We build packaging machines and sell them through dealers to warehouses and small shippers. Many have no room for a fixed wrapper and ask for a battery robot that drives round a standing pallet and wraps it in stretch film.

1. Volume: 1,500 a year. A middle-priced machine; cost matters, but not ahead of safety.
2. It finds its own way round the load on a bare floor, without tracks or markers. Smallest load 800 × 800 mm, lightest 100 kg, which it must not shift.
3. Loads stand up to 2.1 m high, pallet included. The film must also lap onto a standard 144 mm pallet.
4. Film reels are 500 mm tall with a 76 mm bore, up to 300 mm across and 20 kg. Stretch is set at the panel, up to four times the film's length; drawing the film takes up to 180 N. Nobody may reach moving parts while threading the film.
5. Travel speed at least 70 m/min. The film goes from bottom to top in 25 s or less.
6. 24 V supply. Seven hours on one charge at a mean draw of 300 W; recharged within 12 hours from 100 to 240 V mains.
7. Smooth indoor floors with falls up to 2%, at 5 to 40 °C.
8. While wrapping with a full reel: at most 2.0 m long, 1.4 m wide and 3.1 m high. Mass up to 400 kg.
9. One person can push it with a flat battery. A fork truck with 100 × 35 mm tines can lift it.
10. It stops on touching a person ahead or at either side, before anything solid reaches them, and when the film unit comes down on something. The film unit may not fall if its drive breaks. Stops follow EN 415-6, and no single electrical fault may defeat them.
11. We are a sheet-metal and welding shop. Our press brake takes 3 m. We will not pay for injection moulds larger than 200 mm.

**Design reasoning**

**What circling a pallet demands**

The robot with a full reel weighs about 380 kg. Rolling resistance of 2% and a fall of 2% together ask 380 × 9.81 × 0.04 = 149 N at the floor. The film must span from below 144 mm to above 2.1 m. The reel is 500 tall, so the film unit needs at least 1.46 m of travel. The carriage is estimated at 55 kg; with the reel it hangs 75 kg, or 736 N, on the lift.

**Letting the load steer**

A powered steering head would need a motor, a drive and a sensor that sees the pallet's edge, all drawing on the 300 W. I use the load itself. A rubber feeler wheel of 250 mm runs along the pallet on an arm 720 mm from the steering axis, 70° off the heading. A tension spring turns the head toward the pallet.

Straight ahead the spring is stretched by 145 mm. At 2.77 N/mm that is 402 N, on a lever of 123 mm, so 50 N m. The feeler's lever along the heading is 720 × cos 70° = 246 mm, so it presses with about 200 N. A 100 kg load resists with about 290 N at a friction of 0.3. The film's 180 N at right angles makes the push √(200² + 180²) = 269 N, too close to rely on.

The head swings 60° each way. Going round the smallest load should take up to about 39°, an estimate still to be tested. When the tiller is let go, a rubber buffer catches the arm before the steel stop pin meets.

**One driven wheel, on the outside of the turn**

Round a load the left rear wheel is always the outer one, so it alone is driven and no differential is needed. The motor turns at 3,000 rpm through a 35:1 worm onto a 300 mm wheel, which gives 80 m/min. Its rated 27 N m gives 27 / 0.15 = 180 N against the 149 N needed without film. At 20:1 the force drops to about 103 N. At 50:1 the speed drops to 57 m/min. Both miss the brief.

The worm and its brake would hold the wheel when the battery is flat. A hand lever therefore swings a small polyamide wheel 5° past its lowest point, which lifts the drive wheel nearly 8 mm clear of the floor.

**A slotted mast with the lift inside**

A closed post with the carriage running outside leaves chain and guides exposed to film and fingers. I put the chain and about half of each guide inside a 255 × 180 mm tube of 3 mm S355, with a 40 mm slot in its rear face. A press brake cannot fold such a nearly closed section, so the mast is two halves 2,511 mm long, welded along the front.

The slot's lips carry four grooved acetal blocks. Before the film's pull, with the hanging mass about 0.23 m behind the chain and the blocks 0.41 m apart, each pair takes 736 × 0.23 / 0.41 = 413 N. Taking 150 mm of lip to share one block's 206 N at 55 mm from the corner, the stress is 6 × 206 × 55 / (150 × 3²) = 50 MPa.

The lift motor has a 100:1 worm and gives 37 N m on a 15-tooth sprocket of 30.5 mm radius, or 1,210 N. The worm locks itself when power goes. For a broken chain, a steel pawl leans on the taut run. If the chain goes slack, the pawl swings and clamps the mast's lip on a spiral of 6.5°, which holds at a friction above 0.11.

**Stretching film between two motors**

A geared pair of rollers fixes the stretch, and a brake on the reel controls it poorly. Two motors let the panel set it. The rollers are 80 mm over their rubber and 110 mm apart, so the film crosses a free span of only about 75 mm.

The infeed roller holds back with 11 N m, or 275 N. The outfeed roller pulls with 8 N m, or 200 N, against the 180 N needed. Film leaves at up to 214 rpm, or 54 m/min. A load cell on a sensing roller reads its tension.

A hinged gate with a sprung pinch roller guards the rear of the first roller. Its switch drops the stop relay, so threading is done with the drives dead.

**Stopping before steel arrives**

The bumper is a rubber hoop on a 1.2 mm spring-steel band. It hangs on a double hinge, so a push from ahead or from either side drives a rod into a switch within 9 mm. The hoop's face can then fold in by about 320 mm before it reaches the steering cheeks.

I estimate 310 mm of braking from 80 m/min, plus 70 mm before the brake bites. Scaled to 70 m/min that is 237 + 61 = 298 mm, which fits only if the estimate holds. At 80 it does not, so the controller caps the speed at 70. The estimate asks 380 × (80 / 60)² / (2 × 0.31) = 1,090 N, nearly all from one braked wheel. Its grip must be worked out with the carriage raised; if it falls short, the free wheel needs a brake too.

A loose plate under the carriage opens the stop chain when it lands on anything. Cut to the carriage's base, it would leave up to 116 mm of a full reel's rim uncovered, so it reaches 5 mm past the rim. Its 2.4 kg then centre some 20 mm outside the four screws round the base and would tip it, so a fifth screw holds it under the reel's arm. A push at the outer rim turns the plate about its two far screws. It can rise 11.5 mm at the reel's spindle, 329 mm from them, which lifts it by 11.5 × 122 / 329 = 4.3 mm at the switch, 1 mm of that being play.

Two rubber feet under the tail catch a hard stop astern.

**Energy and cables**

Two 12 V, 110 Ah lead-acid batteries hold 2,640 Wh. Seven hours at 300 W takes 2,100 Wh, or 80%. A 75 Ah pair would last under five hours at that depth. The charger gives 12 A, so 88 Ah takes a little over seven hours before losses.

The carriage cable runs in a drag chain inside the mast. The tiller's cable passes through the hollow steering spindle, where it twists as the head turns.

**Making 1,500 a year**

Most of the chassis, the mast's feet and the brackets are laser-cut S235, folded or welded as each needs. Hood, skirt, pod and carriage cover are too large for the moulds we may buy, so they are thermoformed ABS, trimmed to shape. Bumper shell and caps are pressed EPDM. Gearmotors, wheels, chain, bearings, batteries and switches are bought.

**Order of assembly, and service**

1. Weld and coat the chassis, then fit steering, bumper and auxiliary wheel.
2. Build the mast with its slide and drag chain, lower it between its feet, shim it and bolt it. Fit lift drive and cap, then the traction unit.
3. Build the carriage on the bench and bolt it to the slide.
4. Fit electrics, batteries, covers and tiller.

The hood opens 65° once the tiller is lowered, and uncovers the batteries. Three hand holes in the mast reach the wiring.

**Check against the brief**

1. Volume: processes suit it. Cost: not costed, but due before release.
2. Following an 800 mm load, and not shifting 100 kg: to be tested; a shift calls for a softer steering spring.
3. Film height: met before stretching, from 105 to 2,384 mm. Film that narrows by 78 mm misses the pallet: to be tested, and the lift's travel extended down if so.
4. Reel: met, but a full one clears the carriage cover by only about 2 mm as it is lifted on, so the cover's corner must be cut back. Film pull: met at the drive, 200 N; the film's grip on the rubber is to be tested. Fourfold stretch: to be tested. Threading: missed in part. An open gate cuts the drives, but a shut one leaves part of the second roller within reach. That roller needs a guard of its own, with a switch if it opens for threading, as a wider gate would swing into the roller; the exit roller may have to move.
5. Travel: met without film, 80 m/min, which the controller caps at 70. Lift: met, about 21 s. Near the end of a long side the film is drawn at almost travel speed, above the rollers' 54 m/min, so long sides must be wrapped more slowly: missed there. Both roller motors must be sized for 70 m/min; the outfeed needs 180 × 70 / 60 = 210 W before losses.
6. Seven hours: met on nominal capacity; at 5 °C the batteries give about a fifth less, some 2,110 Wh for 2,100, so a larger pair is needed, and 5 °C is to be tested. Recharge: not shown, as the current tapers toward the end; the charger's curve must show 12 hours.
7. Falls of 2%: met without film, 180 N against 149 N; with the film's drag of up to 180 N added, missed. The traction unit must be sized for 329 N, or 384 W at 70 m/min, and tested. Temperature: to be tested.
8. Size: met as drawn, 1.80 × 1.25 × 2.80 m. Mass: about 360 kg, or 380 kg with a full reel, an estimate only 20 kg under the limit, so to be weighed, and lightened if over. The changes under points 4 to 7, 9 and 10 add to both, so both are to be tested again with them. Steered fully left by hand, the feeler reaches some 280 mm ahead of the nose.
9. Pushing by hand: met on the level by the auxiliary wheel, at 75 N; the 149 N up a fall is to be tested. Forks: met, the rear tubes are 112 × 42 mm inside; the carriage must be raised first, which with a flat battery needs a hand crank, still to be added.
10. Contact stop: to be tested at 70 m/min where the hoop reaches; missed at the feeler, which stands out to the right with no switch, and along the sides behind the hoop. Nothing senses contact astern, but the brief asks for no stop there, and the robot backs only at a third of its speed while a tiller button is held. The feeler's front needs a switched hoop that gives as far as the nose's, and both flanks need safety edges, the film unit's included; how far these must give as the tail swings out has to be worked out. Landing stop: to be tested, above all at the rim of a full reel, where a push lifts the plate by only 4.3 mm at the switch. Fall catch: to be tested for a broken chain; missed for a gearbox that fails inside, as the chain may stay taut and hold the pawl off. A second catch must trip on overspeed. Single fault: missed. There is one contactor and no certified safety relay, so EN 415-6 is not yet satisfied. It needs a second contactor in series, a certified safety relay checking both, two-channel stop switches and a speed cap watched outside the controller.
11. Shop limits: met, the longest fold is 2,511 mm and no injection-moulded piece is over 200 mm.

**To be done next**

1. Draw the changes asked for under points 4 to 7, 9 and 10; the model that follows lacks them.
2. Test them, and whatever else is marked above as to be tested: all of it holds up the release.
3. Cost the machine, work out the braked wheel's grip and check the charger's curve, also before release.

design.py (build123d, millimetres) builds the pieces and their assembly, and ends with product, the parts list, where each made piece names the folder of its shop programs. Its other words: bodies: what moves as one, the first standing still; joins: how the copies of a body hold; joints: a tree, each at 0 in the pose drawn; stops: copies that meet at the end of a range; loops: pins that close a linkage; couples: gears, screws, belts and cables; followers: pushed along until they touch; rolls: how it runs on the floor; springs: their two ends; order: each copy with the way it comes from, and how far; show: about six seconds of the product at work; along: threaded on before the wire is fixed; bends: pressed aside as the other moves; carries: the load of its use; yearly: how many are made in a year; spec: the ratings, loads, sizes and flows of such a product; drives: what moves each axis; tools: tool points with their payload; harnesses: wires and cables with their ends, holds and runs, cut to length. Part 1 of 6:

FILE: design.py
"""Self-propelled pallet wrapping robot. x runs rearward from the rear axle, y to the pallet's side, z up."""
import functools
import math

from build123d import *


UP, DOWN, BACK, FRONT, RIGHT, LEFT = (0, 0, 1), (0, 0, -1), (1, 0, 0), (-1, 0, 0), (0, 1, 0), (0, -1, 0)
BOTH = (-1, 1)
CUT = Mode.SUBTRACT
CLEAR = {3: 3.4, 4: 4.5, 5: 5.5, 6: 6.6, 8: 9, 10: 11, 12: 13.5}  # ISO 273 clearance holes
PITCH = {3: 0.5, 4: 0.7, 5: 0.8, 6: 1, 8: 1.25, 10: 1.5, 12: 1.75, 16: 2}
TAP_DEPTH = {6: 18, 8: 16, 10: 26}  # of blind threads
LIGHT_T, THIN_T = 2, 3  # sheet of the small brackets
PRESS = 0.02  # interference of the bearings' seats
DRAFT = 2  # of the thermoformed covers
EDGE_BREAK = 0.3  # on the cut edges of sheets and tubes that are too large to tumble


def sin(a):
    return math.sin(math.radians(a))


def cos(a):
    return math.cos(math.radians(a))


def tan(a):
    return math.tan(math.radians(a))


def polar(centre, r, a):
    return (centre[0] + r * cos(a), centre[1] + r * sin(a))


# ---- Hood and skirt
NOSE_X, NOSE_ANGLES = -400, (15, 45, 75)  # centre of the round nose of deck, skirt and hood
HOOD_R, HOOD_REAR, HOOD_TOP, HOOD_WALL = 328, 176, 590, 3.5
HOOD_NOSE_SHOULDER, HOOD_LEDGE, HOOD_RIM = 556, 474, 270
# x, y of the waist, height of the shoulder, height of the crown, how far the fender stands out
HOOD_SIDE = [(-330, 328, 560, 590, 0), (-245, 328, 562, 590, 0), (-185, 328, 570, 596, 8), (-110, 328, 625, 712, 16), (-10, 328, 662, 738, 16), (122, 328, 655, 742, 8)]
HOOD_BACK = [(HOOD_REAR, 328, 640, 740, 0), (HOOD_REAR, 274, 660, 740, 0), (HOOD_REAR, 110, 680, 740, 0)]
# rings of the top: half width, front, rear, share of the rise from shoulder to crown
HOOD_RINGS = [(262, -660, 105, 0.7), (205, -575, 60, 1), (165, -500, 25, 1), (110, -450, -15, 1)]
HOOD_FLAT = [(60, -420, -280), (30, -400, -330)]
HOOD_EDGE = [(-620, 425), (-255, 470), (-66, 300)]  # lower edge, from the nose to the wheel arch
HOOD_ARCH, HOOD_LOW, HOOD_STEP, HOOD_STEP_Y = 162, 285, 345, 280
HOOD_OPENING = [(-490, 0), (-490, 135), (-330, 135), (-190, 168)]  # round the blue panel and the mast
HOOD_NOTCH = (94, 458)  # for the hinge
SKIRT_R, SKIRT_WALL, SKIRT_OPENING, SKIRT_BAND, SKIRT_GAP = 346, 3, 308, 34, 8
SKIRT_NOSE_LOW, SKIRT_LOW, SKIRT_LEG_X = 226, 50, -322
TRIM_R = 6  # inside corners that the router leaves

# ---- Bumper: a rubber hoop on a band of spring steel. It trips at about 70 N, and folds by the 320 to the steering head under about 400 N while the robot brakes
BUMPER_X, BUMPER_R, BUMPER_TAPER, BUMPER_REAR, BUMPER_WALL = -840, 377, 4, -353, 4
BUMPER_LOW, BUMPER_KNEE, BUMPER_TOP, BUMPER_BAND = 20, 118, 150, 54
BUMPER_FLANGES, BUMPER_STEP = (137, 62), 105  # round the nose and along the flanks; where the wide one ends
BUMPER_END_LEAN = 3  # the mould's halves shut along the hoop's two ends, so these lean forward
BUMPER_NOTCH, SCREW_POCKET = (-390, 310), 13  # room for the hinges' and the band's screws
BAND_Z, BAND_T, BAND_FLANK, BAND_SCREWS = (30, 110), 1.2, 450, 32
CAP_ANGLE, CAP_HALF, CAP_WALL, CAP_LOW, CAP_FLANGE, CAP_PLAY = 16, 185, 3, 30, 61, 0.2
CAP_SCREWS, CAP_SCREW_Z = (4, 22), 72  # degrees round the nose
REFLECTOR = (4, 24)  # degrees round the nose

# ---- Mast
MAST_FRONT, MAST_REAR, MAST_HALF, MAST_WALL, MAST_BEND, MAST_SLOT = -55, 200, 90, 3, 6, 20
MAST_TOP, MAST_CAP_T = 2558, 6
HATCH, HATCH_X, HATCHES_Z, HATCH_COVER, HATCH_SCREWS = (100, 220), 20, (960, 1510, 2025), (124, 260, 1.5), (48, 120)  # hand holes for the wiring
MAST_STAY, MAST_STAY_Y, MAST_STAY_Z = (22, 310, 8), 69, (85, 292)  # width, top and thickness of the posts that the mast's rear wall is screwed to
STRIP_X, STRIP_Z, STRIP_T = (-43, 140), (730, 2480), 2
POD_X, POD_Z = 48, 1487  # middle of the screen
POD_HALF, POD_TOP, POD_TIP, POD_DEPTH, POD_LEAN, POD_WALL = 92, 116, -322, 68, 10, 3
POD_LEDGE, POD_STEP, POD_RECESS = -103, 6, (14, 2)  # the buttons' field stands proud; width and depth of the screws' grooves
SCREEN, SCREEN_SCREWS, BEZEL = (104, 176), (62, 75), (140, 200, 7)
RESET_Z, STOP_Z, BUTTON_HOLE = -130, -182, 22.3  # IEC 60947-5-1 panel hole
MAIN_SWITCH_AT, MAIN_SWITCH_HOLE = (75, 26), 22.5  # in the pod's front flank
POD_SCREW_Z, POD_SCREW_H, POD_GAP = (30, -110), 32, 0.5

# ---- Carriage cover
COVER_X, COVER_Y, COVER_Z, COVER_H, COVER_SLOPE, COVER_WALL = (218, 456), (-100, 208), 1546, 305, 13, 3
COVER_ROUND, COVER_CROWN = 55, 28

# ---- Wheels
WHEEL_D, AXLE_Z = 300, 150
WHEEL_COVER_R, WHEEL_COVER_WALL = 147, 3

# ---- Steering and tiller
STEER_X, STEER_RANGE = -660, 60
TILLER_X, TILLER_Z, TILLER_RANGE = -846, 200, 80
TILLER_SECTION, TILLER_TAIL, TILLER_RISE, TILLER_R, TILLER_BEND, TILLER_END = (40, 60, 3), 40, 290, 450, 52, 168
GRIP_D, GRIP_WALL, GRIP_R, GRIP_STUB, GRIP_LEG, GRIP_TAPER, GRIP_AT = 20, 2, 52, 32, 70, 12, 76
GRIP_BENDS = [(GRIP_TAPER, GRIP_LEG), (180 - 2 * GRIP_TAPER, GRIP_LEG), (GRIP_TAPER, GRIP_STUB)]
GRIP_SPAN = 2 * (GRIP_R + GRIP_LEG * sin(GRIP_TAPER))
TILLER_BOSS, TILLER_PIN, STOP_BAR_D = (22, 14, 66), 12, 20  # boss: outside, bore, length
HINGE_BUSH = (12.08, 14, 12, 20, 1)  # bore, outside, length, flange and its thickness
TILLER_CAP_WALL, TILLER_CAP_LAP, TILLER_CAP_H, CAP_SCREW_BACK, TRAVEL_BUTTONS, TRAVEL_HOLE = 2.5, 12, 24, 6, 14, 16.2
CHEEK_Y, CHEEK_T, FRONT_WHEEL_D, FRONT_AXLE_D, HUB_LENGTH = 34.3, 8, 160, 20, 60
HEAD_Z, HEAD_T, HEAD_R, STOP_R, STOP_ANGLE, STOP_PIN_D = 168, 10, 100, 70, -45, 30
CHEEK = [(40, HEAD_Z), (-115, HEAD_Z), (-162, 220, 18), (-234, 220, 22), (-234, 140, 25), (-35, 55, 30), (40, 55, 25)]
HEAD_TONGUE, CORNER_LOBE, CORNER_SWITCH_R, CORNER_GAP, CORNER_SWITCH_LONG = (104, 48), (128, -60, -28), 112, 2.5, 70
STEER_HOUSING_D, STEER_HOUSING_BORE, STEER_Z, SPINDLE_COLLAR, SPINDLE_BORE = 60, 40, (196, 290), 30, 12
SPRING_PIN_R, SPRING_PIN_ANGLE, SPRING_PIN_D, STEER_SPRING_Z, SPRING_ANCHOR = 125, 39, 16, 203, (-352, -305)
RETURN_ENDS, RETURN_NOTCH, ACCESS_D = (-667, 60), 65, 16  # the tiller's gas spring: x of its rear eye, drop of its front eye; holes to reach their screws
STEER_HOOK, CATCH_HOOK = 8.3, 3.3  # from a pin's centre to its spring's first coil
STEER_SPRING = dict(wire=5.3, outer=47, active_coils=40, free_length=276)  # 50 N m straight ahead, 18 in a corner, 6 at the stop
STEER_BUFFER, STEER_BUFFER_STUD, BUFFER_LUG = (50, 50), (10, 28), (60, 60)  # it catches the feeler arm when the tiller is let go
STEER_BUFFER_R, STEER_BUFFER_DROP, STEER_BUFFER_STROKE = 400, 32, 24  # along the arm, under the deck, and how far it gives before the stop pin meets

# ---- Feeler
FEELER_ANGLE, FEELER_REACH, FEELER_D, FEELER_Z = 70, 720, 250, 112
ARM_D, ARM_WALL, ARM_START, ARM_LOW_RUN, ARM_R, ARM_BEND, ARM_RAMP = 32, 4, 66, 390, 100, 30, 84
ARM_FOOT, ARM_BOLTS = (36, 152, 42, 8), [(51, 0), (134, -29), (134, 29)]
POST_BLOCK, POST_D, POST_HOLE, POST_TOP, POST_DROP = (40, 60), 25, 25.25, 370, 60

# ---- Chassis
FLOOR_Z, FLOOR_T, CHASSIS_FRONT, CHASSIS_REAR, CHASSIS_HALF, SIDE_T, WALL_T = 35, 6, -330, 163, 272, 8, 6
FLOOR_TOP = FLOOR_Z + FLOOR_T
FLOOR_NOTCH = (22, 222)  # room for the auxiliary wheel
DECK_TOP, DECK_T, DECK_R = 240, 12, 322
DECK_LOW = DECK_TOP - DECK_T
CROSS_TUBE_X, CROSS_TUBE, CROSS_TUBE_HALF, FORK_TUBE = -275, (120, 60, 4), 338, (120, 50, 4)
REAR_WALL_TOP, SHIPPING_HOLE = 338, (246, 233)  # a screw plugs each hole for the shipping brackets
TIP_FOOT = (188, 45)  # rubber feet that catch the tail in a hard stop astern
BULKHEAD_T, BULKHEAD_HALF, BULKHEAD_TOP, TONGUE_HALF, TONGUE_TOP, TONGUE_LIP = 6, 288, 488, 32, 562, 50
FOOT_T, FOOT_TOP, FOOT_REAR, MAST_BOLTS_X, MAST_BOLTS_Z, NUT_PLATE = 8, 720, 140, (-18, 26), (260, 690), (84, 40, 12)
MAST_SHIM, MAST_WASHER = 1.5, (13, 30, 6)  # shims of 0.5 to 2.5 are picked to suit the mast; DIN 7349
FOOT_OUT = MAST_HALF + MAST_SHIM + FOOT_T
COVER_WASHER, HUB_WASHER = (6.4, 18, 1.6), (8.4, 24, 2)  # ISO 7093
TAB, TAB_HOLE, PLASTIC_HOLE, CLINCH_HOLE = (45, 35, 24, 3), 22, 7.5, 8.7  # foot, leg, width, thickness
GEARBOX_BOLTS, GEARBOX_SLOT = 31, 36
AXLE_D, AXLE_BOSS, AXLE_STEPS = 25, 32, (12, 54, 80)  # shoulder, end of the hub and end of the thread, from the side plate's inner face
WHEEL_COVER_LINE, WHEEL_COVER_RIM = [(0, 0), (20, 0), (34, 6), (143.5, 3), (144.5, -14)], -3
AUX_PIVOT, AUX_ARM, AUX_RAISED, AUX_SWING, AUX_LEVER, AUX_T, AUX_WHEEL_D = (128, 120), 88, 40, 45, (24, 400), 8, 80
AUX_STOP_R, AUX_SHIM, AUX_AXLE_D, AUX_HUB = 50, 1, 12, 30
AUX_JOGGLE = (235, 24, 25)  # start, offset and angle: it takes the grip clear of motor and tyre

# ---- Bumper's beam and link: a double-acting hinge, so that a push from ahead or from either side drives a rod into a switch
BEAM, LINK, LINK_HALF, PIVOT_Y, BUMPER_TRAVEL, GUIDE_Z = (30, 70, 2), (40, 60, 2), 315, 295, 9, 80
BUMPER_BOSS, BUMPER_LUG, END_PLATE = (22, 14, 67.2), (30, 58), 88  # with its bushes, the boss has 0.6 of end play between the coated lugs
ROD_D, ROD_HOLES, ROD_OVER = 12, (12.2, 26, 14), 4  # its holes in beam, link and front wall
BUMPER_SPRING = dict(wire=1.4, outer=16.5, active_coils=10, free_length=75)
BUMPER_SWITCH_X, SWITCH_WIDE, SWITCH_GAP, SWITCH_HOLES = -308, 36, 2, (25, 47)
GUIDE_X, GUIDE_Y = CHASSIS_FRONT - WALL_T, CHASSIS_HALF - SWITCH_WIDE / 2
LINK_X = GUIDE_X - BUMPER_TRAVEL - LINK[0] / 2
BEAM_X = LINK_X - BUMPER_TRAVEL - (LINK[0] + BEAM[0]) / 2

# ---- Hood's frame, hinge and stay
PANEL_T, PANEL_HALF, PANEL_X, PANEL_NOTCH = 1.5, 178, (-515, 125), (-75, 116)
PANEL_WALL = [(-150, 580), (-150, 606), (-70, 690, 30), (75, 700, 30), (PANEL_X[1], 672), (PANEL_X[1], 580)]
HINGE, HINGE_PIN, HOOD_RANGE, HOOD_FRAME_HALF, HOOD_FRAME_T, HOOD_FRAME_X = (-722, 440), 10, 65, 40, 3, (-495, -225)
HOOD_FRAME = [(-225, 590), (-495, 590), (-495, 572, 3), (-600, 568), (-670, 545, 40), (-704, 500, 40), (-712, 456), (-734, 450, 8), (-734, 429, 10), (-700, 429, 15), (-660, 512, 40), (-600, 536), (-225, 552)]
HEEL_X = -631
HINGE_POST = [(HEEL_X, DECK_TOP), (HEEL_X, 275), (-660, 300), (-672, 452, 20), (-734, 452, 11), (-734, 428, 11), (-698, 428, 4), (-698, DECK_TOP)]
LUG, LUG_HOLE, STAY_X = (28, 62, 8), 48, (-600, -470)
STAY_TUBE, STAY_EYE = (18, 215), (16, 9.6)

# ---- The gas spring that holds the tiller upright
RETURN_SPRING_L = 185  # length extended, between the eyes' middles
RETURN_SPRING_STROKE = 60  # stroke
RETURN_SPRING_ROD = 6  # rod diameter
RETURN_SPRING_TUBE = 15  # tube diameter
RETURN_SPRING_BODY = 90  # tube length
RETURN_SPRING_PIN = 6.1  # hole in the eye
RETURN_SPRING_EYE = 12  # eye's outer diameter
RETURN_SPRING_T = 6  # eye's thickness
RETURN_SPRING_END = 16  # eye's middle to its shoulder
RETURN_SPACER = (6.2, 10, 3.5)

# ---- Batteries and electrics
BATTERY, BATTERY_GAP, BATTERY_POLES = (345, 175, 255), 40, (140, 52)
BATTERY_PAD, BATTERY_SCATTER = (30, 100), 3  # sponge pads and the bridge's slots take up the scatter of the cases
BATTERY_X, BATTERY_Y = HEEL_X + BATTERY[0] / 2, (BATTERY_GAP + BATTERY[1]) / 2
BATTERY_TOP = DECK_TOP + BATTERY[2]
ANGLE, ANGLE_BOLTS, BATTERY_STOPS_X = (170, 50, 45, 3), (60, 30), (-545, -360)
BRIDGE, BRIDGE_BOLTS, FUSE_X, FUSE_HOLES = (140, 32, 50, 5), (16, 34), -365, 26
CHARGER_AT, CHARGER, CHARGER_HOLES = (-170, 395), (190, 120, 70), (80, 68)
CONTACTOR_AT, CONTACTOR_HOLES, EARTH_AT = (-22, 395), 36, (-58, 322)
SOCKET_AT, SOCKET_T, SOCKET_HOLES = (0, 497), 16, 9.5  # SB50 hole pitch 19
MAIN_BOARD_AT, MAIN_BOARD, FILM_BOARD_AT, FILM_BOARD, BOARD_T, BOARD_EDGE, STANDOFF = (160, 395), (220, 140), (402, 6), (136, 76), 2, 5, 10

# ---- Lift
CHAIN_PITCH, CHAIN_ROLLER, CHAIN_INNER, CHAIN_WIDE, CHAIN_HIGH, CHAIN_LINKS, SPROCKET_TEETH = 12.7, 8.51, 7.75, 14.5, 11.81, 360, 15  # ISO 606 08B-1
SPROCKET_R = CHAIN_PITCH / 2 / sin(180 / SPROCKET_TEETH)
LIFT_X, LIFT_Z, LIFT_HOLE, LIFT_BOLTS, LIFT_RANGE = 100, 290, 72, [(-35, -52), (35, -52), (-35, 80), (35, 80)], (-830, 949)
CHAIN_SPAN = (CHAIN_LINKS - SPROCKET_TEETH) / 2 * CHAIN_PITCH
CHAIN_X = LIFT_X + SPROCKET_R  # the run that carries the slide
TENSION_Y, TENSION_STUD, IDLER_AXLE, IDLER_WIDE, CAP_LUG_X, BEACON_AT = 38, 110, (20, 104), 18, 45, (-10, -45)
SLIDE_T, SLIDE_X, SLIDE_Z, HORN_X, HORN_TIE_Z, BUFFER_H, ANCHOR_LINKS = 6, (150, 232), (960, 1430), (162, 194), 1465, 20, range(71, 76)
SLIDE_BAR, SLIDE_BARS_Z, SLIDE_BOLT_Y = (250, 50, 8), (990, 1400), 108
BLOCK_X, BLOCK_WIDE, BLOCK_HIGH, BLOCK_BOLTS, BLOCK_PLAY = (170, 228), 30, 60, (182, 215), 0.5
BLOCK_SHIM = 1.5  # shims of 0.5 to 2.5 set each block to the slot as it was welded
BLOCK_Y = SLIDE_T / 2 + BLOCK_SHIM
KEEPER_X, KEEPER_HIGH, KEEPER_BOLTS = (142, 176), 56, (163, 14)
PAWL_PIVOT, PAWL_Y, PAWL_T, FINGER_UP, CATCH_PIN = (167, 1315), 25, 8, 35, (160, 1256)
CAM_R, CAM_RISE, CAM_PITCH, CAM_TEETH, CAM_DEPTH = 28.8, 0.45, 7.5, 9, 2  # the pawl's teeth lie on a spiral of 6.5 degrees, which locks itself
CATCH_X, CATCH_BAR, CATCH_THROAT, ANVIL_GAP = (156, 226), 30, 186, 0.9
CATCH_SPRING = dict(wire=1, outer=9, active_coils=48, free_length=66)
DRAG_X, DRAG_R, DRAG_SECTION, DRAG_FIXED_Z, DRAG_MOVING_Z, DRAG_LOOP_Z = 20, 48, (36, 20), 1380, 1310, 865
DRAG_ARM, DRAG_HOLES, DRAG_TONGUE = (40, 4), 10, (100, 1440)
LIMIT_X, LIMIT_HOLES, PANEL_CABLE_AT, PANEL_CABLE_HOLE, POD_BOLTS = 158, 11, (-17, 1420), 20, (40, 60)

# ---- Carriage
BACK_X, PLATE_T, BASE_Z, MID_Z, TOP_Z = 240, 6, 912, 1440, 1545  # top of the base, undersides of the two plates
BACK_Y, TOP_Y = (-125, 194), (-84, 194)
BACK_WINDOW, DOUBLER = (-70, 120, 1030, 1360), (275, -85, 6)  # the doubler's front and right edge, and its margin for the weld
REEL_AT, REEL_Z, REEL_D, REEL_CORE, REEL_H = (428, -250), 935, 110, 76, 500
BASE = [(BACK_X, BACK_Y[0]), (320, BACK_Y[0], 40), (395, -284, 28), (462, -284, 28), (462, -110, 60), (519, 40, 30), (519, 105, 25), (400, BACK_Y[1], 30), (BACK_X, BACK_Y[1])]
ENTRY_IDLER, ENTRY_GAP, ENTRY_EAR = (295, -108), 3, 14  # it leads the film clear of the gate and round the first roller
MID_LEFT = -86
MID = [(BACK_X, MID_LEFT), *[(ENTRY_IDLER[0] + s * ENTRY_EAR, y, 8) for s in BOTH for y in (ENTRY_IDLER[1] - ENTRY_EAR, MID_LEFT)[::s]],
       (373, MID_LEFT, 8), (382, 30), (382, 58, 8), (318, 154, 8), (BACK_X, 154)]
GUARD, GUARD_T = [(257, -84), (370, -84), (370, 58), (316, 150), (257, 150)], 1.5
PLATE_FLANGE, PLATE_BOLTS_Y, PLATE_BOLT_IN, TOP_REAR = 44, (-60, 120), 32, 448
PILLAR, PILLARS = 16, [(360.5, -10, 0), (350, -74.5, -90)]
ROLLERS, ROLLER_D, ROLLER_TUBE, ROLLER_Z, ROLLER_H = [(305, -40), (305, 70)], 80, (70, 3), 935, 500
ROLLER_SHAFT, JOURNAL_D, UNIT_H, UNIT_FLANGE, UNIT_BOLTS, KEY = (20, 914, 1528), 15, 17, 6, 26.5, (5, 20, 3)  # DIN 6885 key
UNIT_HOLE = 28  # under each bearing unit; in the base it lets the press's anvil reach the inner ring and the shaft's end
BELT_Z, BELT_WIDE, BELT_SPAN, PULLEY_TEETH, MOTOR_WAYS = 1515, 15, 57.8, (20, 40), (70, 100)  # HTD 270-5M
MOTORS = [polar(p, BELT_SPAN, a) for p, a in zip(ROLLERS, MOTOR_WAYS)]
MOTOR_PILOT, MOTOR_BOLTS, BELT_TAKE_UP = 28, 20, (-5, 1)  # each motor slides in slots to tension its belt
NIP, PINCH_TRAVEL, PINCH_GAP, PINCH_BLOCK, PINCH_BUSH = 0.2, (-1, 2), 17, 18, (6.1, 10, 6, 14, 2)  # two springs press the pinch roller into the first roller's rubber
PINCH_SPRING = dict(wire=1.4, outer=10, active_coils=4.5, free_length=19)  # 63 N
IDLER_D, IDLER_BORE, IDLER_SHAFT, IDLER_BAR, IDLER_GAP = 40, 30, 12, 16, 9
EXIT_IDLER, SENSING_IDLER, PINCH_IDLER = (398, 88), (352, 150), polar(ROLLERS[0], (ROLLER_D + IDLER_D) / 2 - NIP, 24)
GATE_X, GATE_Y, GATE_Z, GATE_T, GATE_HINGE, GATE_LATCH, GATE_RANGE = (349, 386), (-66, 58), (928, 1431), 3, (365, 45), (411, -83), 93.5
LATCH_EAR, GATE_SWITCH, GATE_SWITCH_GAP, GATE_SWITCH_LONG = 13, (357, -48), 2, 45
TRIP_T, TRIP_DROP, TRIP_HOLE, TRIP_HANGERS = 2, 25, 9.5, [(268, 178), (268, -110), (458, -72), (470, 90), (428, -190)]  # the plate that hangs under the base; the last screw passes the doubler
TRIP_REACH = 155  # from the reel's axis, past the rim of a full reel
TRIP_PLATE = [BASE[0], (REEL_AT[0] - TRIP_REACH, BACK_Y[0], 15), *[(*polar(REEL_AT, TRIP_REACH / cos(22.5), a), 140) for a in (-157.5, -112.5, -67.5, -22.5, 22.5)], (474, -77, 20), *BASE[5:]]
TRIP_SWITCH, TRIP_SWITCH_HOLES, TRIP_SWITCH_H, TRIP_GAP = (337, 15), (-34, -17), 20, 1
HOLDER_D, HOLDER_WALL, HOLDER_Z, HOLDER_FLANGE, REEL_SPINDLE = 75, 2.5, (950, 1380), 100, (20, 1400)
HUB_BORE, HUB_SPIGOT, NEEDLE_BEARING = 22, 20, (26, 20)  # HK2020
LINING, LINING_T = (30, 66), 4  # the reel's own weight brakes it, with 1.9 N m when it is full
CELL_BOLTS, CELL_HIGH = (52, 68), 22
EYE_POST, EYE_Y, EYE_AT, EYE_HOLES, EYE_BOLTS = (275, 307), 216, (469, 1812), [(-19, -6), (-19, 6)], [(283, 176), (299, 176)]
BEARINGS = {"6005": (25, 47, 12, 32), "6201": (12, 32, 10, 18.4)}  # ISO 15: bore, outside, width, inner ring
CIRCLIPS = {10: (9.6, 1), 12: (11.5, 1), 20: (19, 1.2), 25: (23.9, 1.2)}  # DIN 471: groove, thickness
CIRCLIP_LUGS = {10: (3.3, 3, 1.5, 2.4, 1.8), 12: (3.3, 3.4, 1.7, 3.3, 1.8), 20: (4, 4, 2, 3.6, 2.6), 25: (4.4, 4, 2, 4.2, 3)}  # height, width, hole, gap, ring
WASHERS = {5: (5.3, 10, 1), 6: (6.4, 12, 1.6), 8: (8.4, 16, 1.6), 12: (13, 24, 2.5)}  # ISO 7089
BUTTON_HEADS = {3: (5.7, 1.65, 2), 4: (7.6, 2.2, 2.5), 5: (9.5, 2.75, 3), 6: (10.5, 3.3, 4), 8: (14, 4.4, 5), 10: (17.5, 5.5, 6)}  # ISO 7380: head, height, key
MAST_WINDOW = (50, 380, 460)

# ---- Bought units
TRACTION_MOTOR, LIFT_MOTOR, FILM_MOTOR_H = (-50, -67), (40, -68), 220
CONTACTOR_H, CONTACTOR_STUDS, FUSE_H, FUSE_STUDS, CONTACTS_DEEP, TIE_HIGH = 55, 15, 14, 20, 32, 6

# ---- The boards' connectors: kind, place of pin 1, turn, nets pin by pin
CARRIAGE_BUS = "GND GND GUARDS +24V GND CANH CANL FEED"
MAIN_PLUGS = {"J1": ("terminal", -99, 5, 270, "BAT GND"), "J2": ("Mega-Fit 2x2", -96, 32, 180, "GND CHARGE +24V CHARGING"),
              "J3": ("Mega-Fit 2x1", -47.8, -57, 90, "DRIVE_A DRIVE_B"), "J4": ("Micro-Fit 2x3", -18, -54, 0, "SAFE BRAKE +5V GND DRIVE_QA DRIVE_QB"),
              "J5": ("Mini-Fit 2x3", 31.8, -54.5, 0, "LIFT_A GND LIFT_B +5V LIFT_QA LIFT_QB"), "J6": ("Mini-Fit 2x5", -62, 23, 0, "VM_FILM VM_FILM " + CARRIAGE_BUS),
              "J7": ("Micro-Fit 2x11", -65, 60, 0, "KEY +24V +24V +24V +24V +24V +24V GND STOP GND +24V GND GND CANH CANL RESET LOW HIGH BEACON GND +24V RETURN"),
              "J8": ("Micro-Fit 2x1", -100, 55, 0, "SAFE COIL"), "J9": ("Micro-Fit 2x2", 94, -48, 0, "STOP LINK LINK BUMPER"),
              "J10": ("Micro-Fit 2x4", 90, 48, 0, "+24V GND CORNER +24V AHEAD +24V ASTERN"), "J11": ("terminal", -99, -17, 270, "BAT VM")}
PLUG_PEGS = {"Mega-Fit 2x1": [(-6.17, -6.025), (6.17, -6.025)], "Mega-Fit 2x2": [(-5.17, -6.025), (10.87, -6.025)]}  # Molex 76829
FILM_PLUGS = {"J1": ("Mini-Fit 2x5", -62, 9, 0, "VM VM " + CARRIAGE_BUS), "J2": ("Mini-Fit 2x3", -26.2, -26.5, 0, "FIRST_A GND FIRST_B +5V FIRST_QA FIRST_QB"),
              "J3": ("Mini-Fit 2x3", 20.8, -26.5, 0, "SECOND_A GND SECOND_B +5V SECOND_QA SECOND_QB"),
              "J4": ("JST XH 4", 61, 14, 90, "+3V3 CELL_N CELL_P GND"), "J5": ("JST XH 3", 61, -16, 90, "+24V GND EYE"),
              "J6": ("JST XH 3", 33, 31, 0, "FEED GND GATE"), "J7": ("JST XH 2", 45, 31, 0, "GATE GUARDS")}


# ======== Modelling aids
def at(x, y, z, way=UP, x_dir=None):
    """A place whose z axis points along way."""
    return Plane((x, y, z), x_dir=x_dir, z_dir=way).location


def side(y, x=0, z=0):
    """The place of a piece drawn in side view; its thickness runs from y to the left."""
    return at(x, y, z, LEFT, BACK)


def across(x, y=0, z=0):
    """The place of a piece drawn in rear view; its thickness runs from x rearward."""
    return at(x, y, z, BACK, RIGHT)


def outline(*corners):
    """A sketch through corners (x, y) or (x, y, radius)."""
    with BuildSketch(mode=Mode.PRIVATE) as sketch:
        Polygon(*[c[:2] for c in corners], align=None)
        for c in corners:
            if len(c) > 2:
                fillet(sketch.vertices().sort_by_distance((c[0], c[1], 0))[0], c[2])
    return sketch.sketch


def oblong(x0, x1, y0, y1, r=0):
    return outline(*[(x, y, r) if r else (x, y) for x, y in ((x0, y0), (x1, y0), (x1, y1), (x0, y1))])


def mirrored(*half):
    """Corners at +y, followed by their images at -y."""
    return [*half, *[(c[0], -c[1], *c[2:]) for c in reversed(half) if c[1]]]


def folded(line, t, r):
    """The section of a folded sheet: line is one face, the thickness t lies on its left, r is the inner radius."""
    ways = [(Vector(b) - Vector(a)).normalized() for a, b in zip(line, line[1:])]
    near, far = [], []
    for point, a, b in zip(line, [ways[0], *ways], [*ways, ways[-1]]):
        out = Vector(-a.Y - b.Y, a.X + b.X) * (t / (1 + a.dot(b)))
        turn = a.cross(b).Z
        radii = ((), ()) if abs(turn) < 1e-6 else ((r + t,), (r,)) if turn > 0 else ((r,), (r + t,))
        near.append((*point, *radii[0]))
        far.append((point[0] + out.X, point[1] + out.Y, *radii[1]))
    return outline(*near, *reversed(far))


def along_x(sketch, x0, x1, mode=Mode.ADD):
    """Extrudes a sketch drawn in (y, z)."""
    extrude(Plane.YZ.offset(x0) * sketch, amount=x1 - x0, dir=BACK, mode=mode)


def along_y(sketch, y0, y1, mode=Mode.ADD):
    """Extrudes a sketch drawn in (x, z)."""
    extrude(Plane.XZ.offset(-y0) * sketch, amount=y1 - y0, dir=RIGHT, mode=mode)


def along_z(sketch, z0, z1, mode=Mode.ADD):
    """Extrudes a sketch drawn in (x, y)."""
    extrude(Plane.XY.offset(z0) * sketch, amount=z1 - z0, dir=UP, mode=mode)


def turned(*profile, mode=Mode.ADD):
    """Revolves corners (radius, z) about z."""
    revolve(Plane.XZ * outline(*profile), Axis.Z, mode=mode)


def block(x0, x1, y0, y1, z0, z1, mode=Mode.ADD):
    with Locations(((x0 + x1) / 2, (y0 + y1) / 2, (z0 + z1) / 2)):
        Box(abs(x1 - x0), abs(y1 - y0), abs(z1 - z0), mode=mode)


def places(spots, way):
    return [s if isinstance(s, Location) else at(*(*s, 0)[:3], way) for s in spots]


def rods(spots, d, length, way=UP, mode=Mode.ADD):
    """Cylinders that start at the spots."""
    with Locations(*places(spots, way)):
        Cylinder(d / 2, length, align=(Align.CENTER, Align.CENTER, Align.MIN), mode=mode)


def holes(spots, d, way=UP, reach=15):
    """Holes that run reach to either side of the spots."""
    with Locations(*places(spots, way)):
        Cylinder(d / 2, 2 * reach, mode=CUT)


def slots(spots, wide, travel, angle=0, reach=15):
    """Upright slots in which the spots can move from travel[0] to travel[1] along angle."""
    with BuildSketch(mode=Mode.PRIVATE) as slot:
        SlotCenterToCenter(travel[1] - travel[0], wide)
    for spot in places(spots, UP):
        extrude(spot * Rot(0, 0, angle) * Pos(sum(travel) / 2, 0) * slot.sketch, amount=reach, both=True, mode=CUT)


def break_edges(sheet, t, size):
    """Breaks the cut edges of a sheet t thick, along its outline and windows. Size 0 leaves them as the laser cuts them."""
    if size:
        sides = {}
        for face in sheet.faces():
            for edge in face.edges():
                sides.setdefault(edge, []).append(face.normal_at(edge @ 0.5))
        chamfer([edge for edge, normals in sides.items() if not edge.is_closed and abs(edge.length - t) > 0.01 and normals[0].dot(normals[-1]) < 0.5], size)


def grid(xs, ys, *z):
    return [(x, y, *z) for x in xs for y in ys]


def faceted(sides, inset, size=1200):
    """The solid behind planes (point, outward normal), each moved in by inset."""
    Box(size, size, size)
    for point, normal in sides:
        split(bisect_by=Plane(point, z_dir=normal).offset(-inset), keep=Keep.BOTTOM)


def sculpted(rings, inset=0.0):
    """The smooth solid (a quadratic B-spline) inside a cage of rings, from a level rim up to a level top; its skin is moved in by inset."""
    count, faces, rim, top = len(rings[0]), [], [], []
    weights = {0: (0.5, 0.5, 0), 1: (0.125, 0.75, 0.125), 2: (0, 0.5, 0.5)}
    slopes = {0: (-1, 1, 0), 1: (-0.5, 0, 0.5), 2: (0, -1, 1)}
    poles = lambda a, b, c: [a, b * 2 - (a + c) / 2, c]
    floor = (rings[0][0][2] + rings[1][0][2]) / 2 - inset
    for i in range(len(rings) - 2):
        for k in range(count):
            blend = lambda us, vs: sum((Vector(rings[i + a][(k + b) % count]) * (us[a] * vs[b]) for a in range(3) for b in range(3)), Vector())
            spot = lambda u, v: blend(weights[u], weights[v]) - blend(slopes[u], weights[v]).cross(blend(weights[u], slopes[v])).normalized() * inset
            net = [poles(*[spot(u, v) for v in range(3)]) for u in range(3)]
            net = [list(row) for row in zip(*[poles(*column) for column in zip(*net)])]
            if i == 0:
                net[0] = [p + (p - q) * ((floor - p.Z) / (p.Z - q.Z)) for p, q in zip(net[0], net[1])]
                rim.append(Edge.make_bezier(*net[0]))
            if i == len(rings) - 3:
                top.append(Edge.make_bezier(*net[2]))
            faces.append(Face.make_bezier_surface(net))
    return Solid(Shell([*faces, Face(Wire(rim)), Face(Wire(top))])).fix()


# ======== Places that several pieces share
TAB_SCREW = at(-TAB_HOLE * sin(DRAFT), 0, TAB_HOLE * cos(DRAFT), (cos(DRAFT), 0, sin(DRAFT)))
SKIRT_INSIDE = SKIRT_R + (400 - DECK_TOP) * tan(DRAFT) - SKIRT_WALL
SKIRT_TABS = ([Pos(-310, s * SKIRT_INSIDE, DECK_TOP) * Rot(0, 0, s * 90) for s in BOTH]
              + [Pos(NOSE_X, 0, DECK_TOP) * Rot(0, 0, s * 150) * Pos(SKIRT_INSIDE - 0.25, 0, 0) for s in BOTH]
              + [Pos(-178, s * (SKIRT_INSIDE - CROSS_TUBE[1] * tan(DRAFT)), DECK_TOP + CROSS_TUBE[1]) * Rot(0, 0, s * 90) for s in BOTH])
TOP_FACE = TOP_Z + PLATE_T
COVER_INSIDE = COVER_WALL + (TOP_FACE - COVER_Z) * tan(DRAFT)
COVER_TABS = [Pos(328, COVER_Y[1] - COVER_INSIDE, TOP_FACE) * Rot(0, 0, 90), Pos(COVER_X[1] - COVER_INSIDE, 118, TOP_FACE)]
BAND_R = BUMPER_R - BUMPER_WALL - BAND_T
BUMPER_END = Plane((BUMPER_REAR - BUMPER_X, 0, BUMPER_LOW), z_dir=(cos(BUMPER_END_LEAN), 0, sin(BUMPER_END_LEAN)))
BEAM_HALF = (BAND_R - WALL_T) / cos(BUMPER_TAPER) - (BEAM_X - BUMPER_X) * tan(BUMPER_TAPER)
BEAM_ENDS = [at(BEAM_X, s * BEAM_HALF, GUIDE_Z, (sin(BUMPER_TAPER), s * cos(BUMPER_TAPER), 0), (cos(BUMPER_TAPER), -s * sin(BUMPER_TAPER), 0)) for s in BOTH]
BAND_SEATS = [end * Pos(s * BAND_SCREWS, 0, WALL_T + BAND_T) for end in BEAM_ENDS for s in BOTH]
BEAM_FRONT, BEAM_REAR, SPRING_SEAT_X, ROD_CLIP_X = BEAM_X - BEAM[0] / 2, BEAM_X + BEAM[0] / 2, GUIDE_X - WASHERS[12][2], CHASSIS_FRONT + WASHERS[12][2]
LINK_SWING, BEAM_SWING = [math.degrees(BUMPER_TRAVEL / (PIVOT_Y + y)) for y in (CHASSIS_HALF + SIDE_T, LINK_HALF)]
HATCH_HOLES = grid((-HATCH_SCREWS[0], HATCH_SCREWS[0]), (-HATCH_SCREWS[1], HATCH_SCREWS[1]))
HATCH_SPOTS = [(HATCH_X + a, z + b) for z in HATCHES_Z for a, b in HATCH_HOLES]
BUTTON_FACE = POD_DEPTH + POD_STEP
SCREEN_HOLES = grid((-SCREEN_SCREWS[0], SCREEN_SCREWS[0]), (-SCREEN_SCREWS[1], SCREEN_SCREWS[1]))
POD_SCREWS = [at(s * (POD_HALF - POD_SCREW_H * tan(POD_LEAN)), y, POD_SCREW_H, (s, 0, tan(POD_LEAN))) * Pos(0, 0, -POD_RECESS[1]) for s in BOTH for y in POD_SCREW_Z]
MAIN_SWITCH = at(MAIN_SWITCH_AT[1] * tan(POD_LEAN) - POD_HALF, *MAIN_SWITCH_AT, (-1, 0, tan(POD_LEAN)), RIGHT)
POD_FIXINGS = [(POD_BOLTS[0], sum(POD_SCREW_Z) / 2 + s * POD_BOLTS[1]) for s in BOTH]
TILLER_ELBOW = Pos(TILLER_R * (1 - cos(TILLER_BEND)), 0, TILLER_RISE + TILLER_R * sin(TILLER_BEND)) * Rot(0, TILLER_BEND, 0)
TILLER_TIP = TILLER_ELBOW * Pos(0, 0, TILLER_END)
STOP_BAR_OUT = (TILLER_SECTION[0] + STOP_BAR_D) / 2
STOP_BAR = (TILLER_X - STOP_BAR_OUT, TILLER_Z - STOP_BAR_OUT * tan(TILLER_RANGE / 2))  # meets the tiller at both ends of its swing
RETURN_REAR, RETURN_FRONT = (RETURN_ENDS[0], HEAD_Z - LUG_HOLE), (TILLER_X, TILLER_Z - RETURN_ENDS[1])
RETURN_Y = TILLER_SECTION[2] + LUG[2] - TILLER_SECTION[1] / 2  # the face of both its lugs
CORNER_TIP, GATE_TIP = HEAD_Z + HEAD_T + CORNER_GAP, GATE_Z[1] + GATE_SWITCH_GAP
CHEEK_OUT = CHEEK_Y + CHEEK_T
ARM_TURN = Rot(0, 0, 180 - FEELER_ANGLE)
ARM_Z = HEAD_Z + HEAD_T + ARM_FOOT[3] + ARM_D / 2
ARM_RISE = 2 * ARM_R * (1 - cos(ARM_BEND)) + ARM_RAMP * sin(ARM_BEND)
ARM_HIGH_RUN = FEELER_REACH - POST_BLOCK[0] / 2 - ARM_START - ARM_LOW_RUN - 2 * ARM_R * sin(ARM_BEND) - ARM_RAMP * cos(ARM_BEND)
BLOCK_LOW = ARM_Z + ARM_RISE - POST_BLOCK[1] / 2
AUX_WHEEL = polar((0, 0), AUX_ARM, 270 - AUX_RAISED)
AUX_STOPS = [polar(polar(AUX_PIVOT, AUX_STOP_R, a), AUX_LEVER[0] / 2 + 6.5, a + turn) for a, turn in ((90, -90), (90 + AUX_SWING, 90))]
GEARBOX_HOLES = grid((-GEARBOX_BOLTS, GEARBOX_BOLTS), (-GEARBOX_BOLTS, GEARBOX_BOLTS))
BUMPER_SWITCH_SPOTS = [(BUMPER_SWITCH_X + x, GUIDE_Z) for x in SWITCH_HOLES]
ANGLE_SPOTS = [(BATTERY_X + a * ANGLE_BOLTS[0], s * (BATTERY_Y + BATTERY[1] / 2 + ANGLE_BOLTS[1])) for s in BOTH for a in BOTH]
CHARGER_SPOTS = [(CHARGER_AT[0] + a * CHARGER_HOLES[0], CHARGER_AT[1] + b * CHARGER_HOLES[1]) for a in BOTH for b in BOTH]
CONTACTOR_SPOTS = [(CONTACTOR_AT[0], CONTACTOR_AT[1] + s * CONTACTOR_HOLES) for s in BOTH]
SOCKET_SPOTS = [(SOCKET_AT[0], SOCKET_AT[1] + s * SOCKET_HOLES) for s in BOTH]
MAIN_HOLES, FILM_HOLES = [grid((BOARD_EDGE - w / 2, 0, w / 2 - BOARD_EDGE), (BOARD_EDGE - h / 2, h / 2 - BOARD_EDGE)) for w, h in (MAIN_BOARD, FILM_BOARD)]
MAIN_SPOTS = [(MAIN_BOARD_AT[0] + x, MAIN_BOARD_AT[1] + y) for x, y in MAIN_HOLES]
FILM_SPOTS = [(FILM_BOARD_AT[0] - y, FILM_BOARD_AT[1] + x) for x, y in FILM_HOLES]
PANEL_TOP = HOOD_TOP - HOOD_WALL
FRAME_TOP = PANEL_TOP - PANEL_T
STAY_LOW, STAY_HIGH = (STAY_X[0], DECK_TOP + LUG_HOLE), (STAY_X[1], FRAME_TOP - HOOD_FRAME_T - LUG_HOLE)
STAY_SHUT = math.dist(STAY_LOW, STAY_HIGH)
STAY_OPEN = math.dist(STAY_LOW, polar(HINGE, math.dist(HINGE, STAY_HIGH), HOOD_RANGE + math.degrees(math.atan2(STAY_HIGH[1] - HINGE[1], STAY_HIGH[0] - HINGE[0]))))
HOOD_BUFFER_X, SLIDE_BUFFER_X = CROSS_TUBE_X + 28, sum(HORN_X) / 2
CAP_LOW_Z = MAST_TOP - MAST_CAP_T
SLIDE_TOE, SLIDE_HORN = FLOOR_TOP + BUFFER_H - LIFT_RANGE[0], CAP_LOW_Z - BUFFER_H - LIFT_RANGE[1]
DRAG_ARM_Z = DRAG_MOVING_Z - DRAG_ARM[0] / 2
DRAG_OUT = DRAG_R + DRAG_SECTION[1] / 2 + 6  # the moving end's pad
LIMITS_Z = [DRAG_ARM_Z + travel for travel in LIFT_RANGE]
ANCHOR_Z = LIFT_Z + CHAIN_PITCH * ANCHOR_LINKS[2]
KEEPER_SPOTS = [(KEEPER_BOLTS[0], s * KEEPER_BOLTS[1]) for s in BOTH]
FINGER = (CHAIN_X + CHAIN_HIGH / 2 + 3, PAWL_PIVOT[1] + FINGER_UP)
PAWL_TEETH, LIP_REACH = [(CAM_R + k * CAM_RISE, k * CAM_PITCH) for k in range(CAM_TEETH)], MAST_REAR - MAST_WALL - PAWL_PIVOT[0]
PAWL_SWING = min(a - math.degrees(math.acos(LIP_REACH / r)) for r, a in PAWL_TEETH if r > LIP_REACH)
PLATE_X, PILLAR_H, KEY_Z = BACK_X + PLATE_T, TOP_Z - MID_Z - PLATE_T, BELT_Z - 5
UNIT_SPOTS = [(x, y + s * UNIT_BOLTS) for x, y in ROLLERS for s in BOTH]
MOTOR_HOLES = grid((-MOTOR_BOLTS, MOTOR_BOLTS), (-MOTOR_BOLTS, MOTOR_BOLTS))
MOTOR_SPOTS = [(x + a, y + b) for x, y in MOTORS for a, b in MOTOR_HOLES]
CELL_SPOTS = [(SENSING_IDLER[0] + x, SENSING_IDLER[1]) for x in CELL_BOLTS]
IDLER_LONG, ENTRY_LONG, PINCH_LONG = TOP_Z - BASE_Z, MID_Z - BASE_Z, GATE_Z[1] - GATE_Z[0] - 2 * GATE_T - 0.6
PINCH_SEAT_X, PINCH_SPRINGS_Z = (PINCH_IDLER[0] + PINCH_BLOCK / 2, GATE_X[1] - GATE_T), [z - s * (GATE_T + PINCH_GAP / 2) for z, s in zip(GATE_Z, BOTH)]
TRIP_Z, TRIP_TRAVEL = BASE_Z - PLATE_T - TRIP_DROP, TRIP_DROP - TRIP_T - PLATE_T - BUTTON_HEADS[10][1]
TRIP_SWITCH_SPOTS = [(TRIP_SWITCH[0] + x, TRIP_SWITCH[1]) for x in TRIP_SWITCH_HOLES]
SPRING_PIN = polar((STEER_X, 0), SPRING_PIN_R, SPRING_PIN_ANGLE)
STEER_SPRING_LONG = math.dist(SPRING_PIN, SPRING_ANCHOR) - 2 * STEER_HOOK
CATCH_SPRING_LONG = math.dist(FINGER, CATCH_PIN) - 2 * CATCH_HOOK


# ======== Covers
def nose(r):
    """Cage points whose spline is the nose's circle of radius r."""
    return [polar((NOSE_X, 0), r / cos(NOSE_ANGLES[0]), 180 - a) for a in NOSE_ANGLES]


def hood_edge(x):
    (x0, z0), (x1, z1) = HOOD_EDGE[:2]
    return z0 + (z1 - z0) * min(max((x - x0) / (x1 - x0), 0), 1.1)


@functools.cache
def hood_body(inset):
    rows = [(*p, HOOD_NOSE_SHOULDER, HOOD_TOP, 0) for p in nose(HOOD_R)] + HOOD_SIDE + HOOD_BACK
    outward = [polar((0, 0), 1, 180 - a) for a in NOSE_ANGLES] + [(0, 1)] * len(HOOD_SIDE) + [(1, 1), (1, 0), (1, 0)]
    columns = []
    for (x, y, shoulder, crown, fender), (nx, ny) in zip(rows, outward):
        wall = [(HOOD_RIM - 60, fender), (HOOD_RIM + 60, fender), (HOOD_LEDGE - 34, fender), (HOOD_LEDGE - 24, fender), (HOOD_LEDGE - 4, 0), (HOOD_LEDGE + 4, 0), (shoulder - 56, 0), (shoulder, -2)]
        column = [(x + nx * out, y + ny * out, z) for z, stand in wall for out in [stand + (HOOD_LEDGE - z) * tan(DRAFT)]]
        share = (x - rows[0][0]) / (HOOD_REAR - rows[0][0])
        column += [(front + share * (rear - front), y * half / HOOD_R, shoulder + rise * (crown - shoulder)) for half, front, rear, rise in HOOD_RINGS]
        column += [(front + share * (rear - front), y * half / HOOD_R, HOOD_TOP) for half, front, rear in HOOD_FLAT]
        columns.append(column)
    return sculpted([mirrored(*ring) for ring in zip(*columns)], inset)


def hood_trims():
    """What the router takes away: seen from the side, from above, from behind and from the front."""
    start, kink, arch = HOOD_EDGE
    with BuildSketch() as flank:
        add(outline((-800, 200), (-800, start[1]), (*start, 200), (*kink, 20), arch, (0, HOOD_LOW), (250, HOOD_LOW), (250, 200)))
        with Locations((0, AXLE_Z)):
            Circle(HOOD_ARCH)
    _, corner, flare, waist = HOOD_OPENING
    opening = outline(*mirrored((*corner, 125), (*flare, 200), (*waist, 200), (260, waist[1])))
    step = oblong(-HOOD_STEP_Y, HOOD_STEP_Y, 200, HOOD_STEP, 2 * TRIM_R)
    notch = oblong(-HOOD_NOTCH[0], HOOD_NOTCH[0], 380, HOOD_NOTCH[1], TRIM_R)
    return flank.sketch, opening, step, notch


def make_hood():
    flank, opening, step, notch = hood_trims()
    with BuildPart() as hood:
        add(hood_body(0))
        add(hood_body(HOOD_WALL), mode=CUT)
        along_y(flank, -400, 400, CUT)
        along_z(opening, 200, 800, CUT)
        along_x(step, 100, 260, CUT)
        along_x(notch, -800, -650, CUT)
    return hood.part


def skirt_r(z):
    return SKIRT_R + (400 - z) * tan(DRAFT)


@functools.cache
def skirt_body(inset):
    plan = lambda r: nose(r) + [(-340, r), (-255, r), (-120, r), (r / 3 - 100, r), (r / 3 - 100, r / 3)]
    edge = [hood_edge(x) - SKIRT_GAP for x, _ in plan(HOOD_R)]
    level = lambda r, z: [(*p, z) for p in plan(r)]
    wall = lambda drop: [(*plan(skirt_r(z - drop))[k], z - drop) for k, z in enumerate(edge)]
    ledge = lambda r, lift: [(*p, z + lift) for p, z in zip(plan(r), edge)]
    rings = [level(skirt_r(0), 0), level(skirt_r(80), 80), *[wall(SKIRT_BAND + drop) for drop in (190, 100, 44, 14, 0)], ledge(SKIRT_R - 8, 10 - SKIRT_BAND), ledge(SKIRT_R - 24, 0),
             ledge(SKIRT_R - 50, 1), ledge(SKIRT_R - 90, 3), level(150, 470), level(100, 470)]
    return sculpted([mirrored(*ring) for ring in rings], inset)


def skirt_trims():
    """What the router takes away: under the nose, behind the leg, at the fork entry, and on top."""
    _, kink, arch = HOOD_EDGE
    slope = (kink[1] - arch[1]) / (arch[0] - kink[0])
    with BuildSketch() as behind:
        add(outline((kink[0] - 40, kink[1] - SKIRT_GAP + 40 * slope), (arch[0], arch[1] - SKIRT_GAP), (-100, 0), (100, 0), (100, 520)))
        with Locations((0, AXLE_Z)):
            Circle(HOOD_ARCH)
    under = oblong(-800, SKIRT_LEG_X, -40, SKIRT_NOSE_LOW, 45)
    entry = oblong(CROSS_TUBE_X + 4, CROSS_TUBE_X + CROSS_TUBE[0] - 4, DECK_TOP + 4, DECK_TOP + CROSS_TUBE[1] - 4, 12)
    return under, behind.sketch, entry, u_shape(NOSE_X, SKIRT_OPENING, 100)


def u_shape(centre, r, rear, taper=0):
    """An arc toward -x with straight sides back to rear, which close in by taper."""
    x, y = polar((centre, 0), r, 90 - taper)
    end = y - (rear - x) * tan(taper)
    with BuildSketch() as shape:
        with BuildLine():
            ThreePointArc((x, y), (centre - r, 0), (x, -y))
            Polyline((x, -y), (rear, -end), (rear, end), (x, y))
        make_face()
    return shape.sketch


def make_skirt():
    *flank, opening = skirt_trims()
    with BuildPart() as skirt:
        add(skirt_body(0))
        add(skirt_body(SKIRT_WALL), mode=CUT)
        for sketch in flank:
            along_y(sketch, -400, 400, CUT)
        along_z(opening, 0, 600, CUT)
        split(bisect_by=Plane.XY.offset(SKIRT_LOW))
        holes([p * TAB_SCREW for p in SKIRT_TABS], PLASTIC_HOLE)
    return skirt.part

def bumper_body(grow, low=0):
    """The bumper's outer form, filled, with its skin moved out by grow."""
    slope = math.degrees(math.atan2(BUMPER_TOP - BUMPER_KNEE, BUMPER_BAND))
    at_knee = (BUMPER_R + grow, BUMPER_KNEE + grow * tan((90 - slope) / 2))
    at_top = (BUMPER_R - BUMPER_BAND + grow * tan(slope / 2), BUMPER_TOP + grow)
    section = Plane.XZ * outline((0, low), (at_knee[0], low), (*at_knee, 10 + grow), (*at_top, 10 + grow), (0, at_top[1]))
    with BuildPart() as body:
        revolve(Rot(0, 0, 90 - BUMPER_TAPER) * section, Axis.Z, 180 + 2 * BUMPER_TAPER)
        for s in BOTH:
            extrude(Rot(0, 0, s * (90 - BUMPER_TAPER)) * section, amount=BUMPER_REAR - BUMPER_X + 30, dir=(cos(BUMPER_TAPER), -s * sin(BUMPER_TAPER), 0))
    return body.part


def cap_screws(s):
    """On the bumper's outer skin, about the centre of its nose; s is -1 on the left."""
    return [Rot(0, 0, s * (90 + a)) * at(BUMPER_R, 0, CAP_SCREW_Z, BACK) for a in CAP_SCREWS]


def band_screws():
    """About the centre of the nose: the caps' screws, and those that hold the band on its beam."""
    return cap_screws(-1) + cap_screws(1) + [Pos(-BUMPER_X, 0) * p for p in BAND_SEATS]


def bumper_hoop():
    """The shell as it leaves its mould."""
    wide, narrow = [u_shape(0, BUMPER_R - flange, 600, BUMPER_TAPER) for flange in BUMPER_FLANGES]
    with BuildPart() as shell:
        add(bumper_body(0, BUMPER_LOW))
        add(bumper_body(-BUMPER_WALL), mode=CUT)
        along_z(wide, 0, 200, CUT)
        along_z(narrow & oblong(BUMPER_STEP, 600, -400, 400), 0, 200, CUT)
        along_z(oblong(BUMPER_NOTCH[0] - BUMPER_X, 600, -BUMPER_NOTCH[1], BUMPER_NOTCH[1], 10), 0, 200, CUT)
        split(bisect_by=BUMPER_END, keep=Keep.BOTTOM)
    return shell.part


def make_bumper_shell():
    with BuildPart() as shell:
        add(bumper_hoop())
        holes([Pos(-BUMPER_X, 0) * p for p in BAND_SEATS], SCREW_POCKET)
        holes(cap_screws(-1) + cap_screws(1), CLEAR[6])
    return shell.part


def make_bumper_band(edge=EDGE_BREAK):
    with BuildPart() as band:
        along_z(u_shape(0, BAND_R + BAND_T, BAND_R * sin(BUMPER_TAPER) + BAND_FLANK * cos(BUMPER_TAPER), BUMPER_TAPER), *BAND_Z)
        along_z(u_shape(0, BAND_R, 600, BUMPER_TAPER), *BAND_Z, CUT)
        holes(band_screws(), CLEAR[6])
        break_edges(band, BAND_T, edge)
    return band.part


def cap_turn(s):
    """A cap is drawn with x pointing out through its middle."""
    return Rot(0, 0, s * (90 + CAP_ANGLE))


def bumper_cap(s):
    back = cap_turn(s).inverse()
    with BuildPart() as cap:
        add(back * bumper_body(CAP_WALL + CAP_PLAY, CAP_LOW))
        add(back * bumper_body(CAP_PLAY), mode=CUT)
        along_z(back * u_shape(0, BUMPER_R - CAP_FLANGE, 600, BUMPER_TAPER), 0, 200, CUT)
        block(0, 400, -CAP_HALF, CAP_HALF, 0, 200, Mode.INTERSECT)
        holes([back * p for p in cap_screws(s)], CLEAR[6])
    return cap.part


def make_left_bumper_cap():
    return bumper_cap(-1)


def make_right_bumper_cap():
    with BuildPart() as cap:
        add(bumper_cap(-1))
        mirror(about=Plane.XZ, mode=Mode.REPLACE)
    return cap.part


def make_wheel_cover():
    t, r = WHEEL_COVER_WALL, WHEEL_COVER_R
    with BuildPart() as cover:
        revolve(Plane.XZ * folded(WHEEL_COVER_LINE, t, 3), Axis.Z)
        block(-r - 9, r + 9, -r - 9, r + 9, -30, WHEEL_COVER_RIM, CUT)
        holes([(0, 0)], CLEAR[8])
    return cover.part
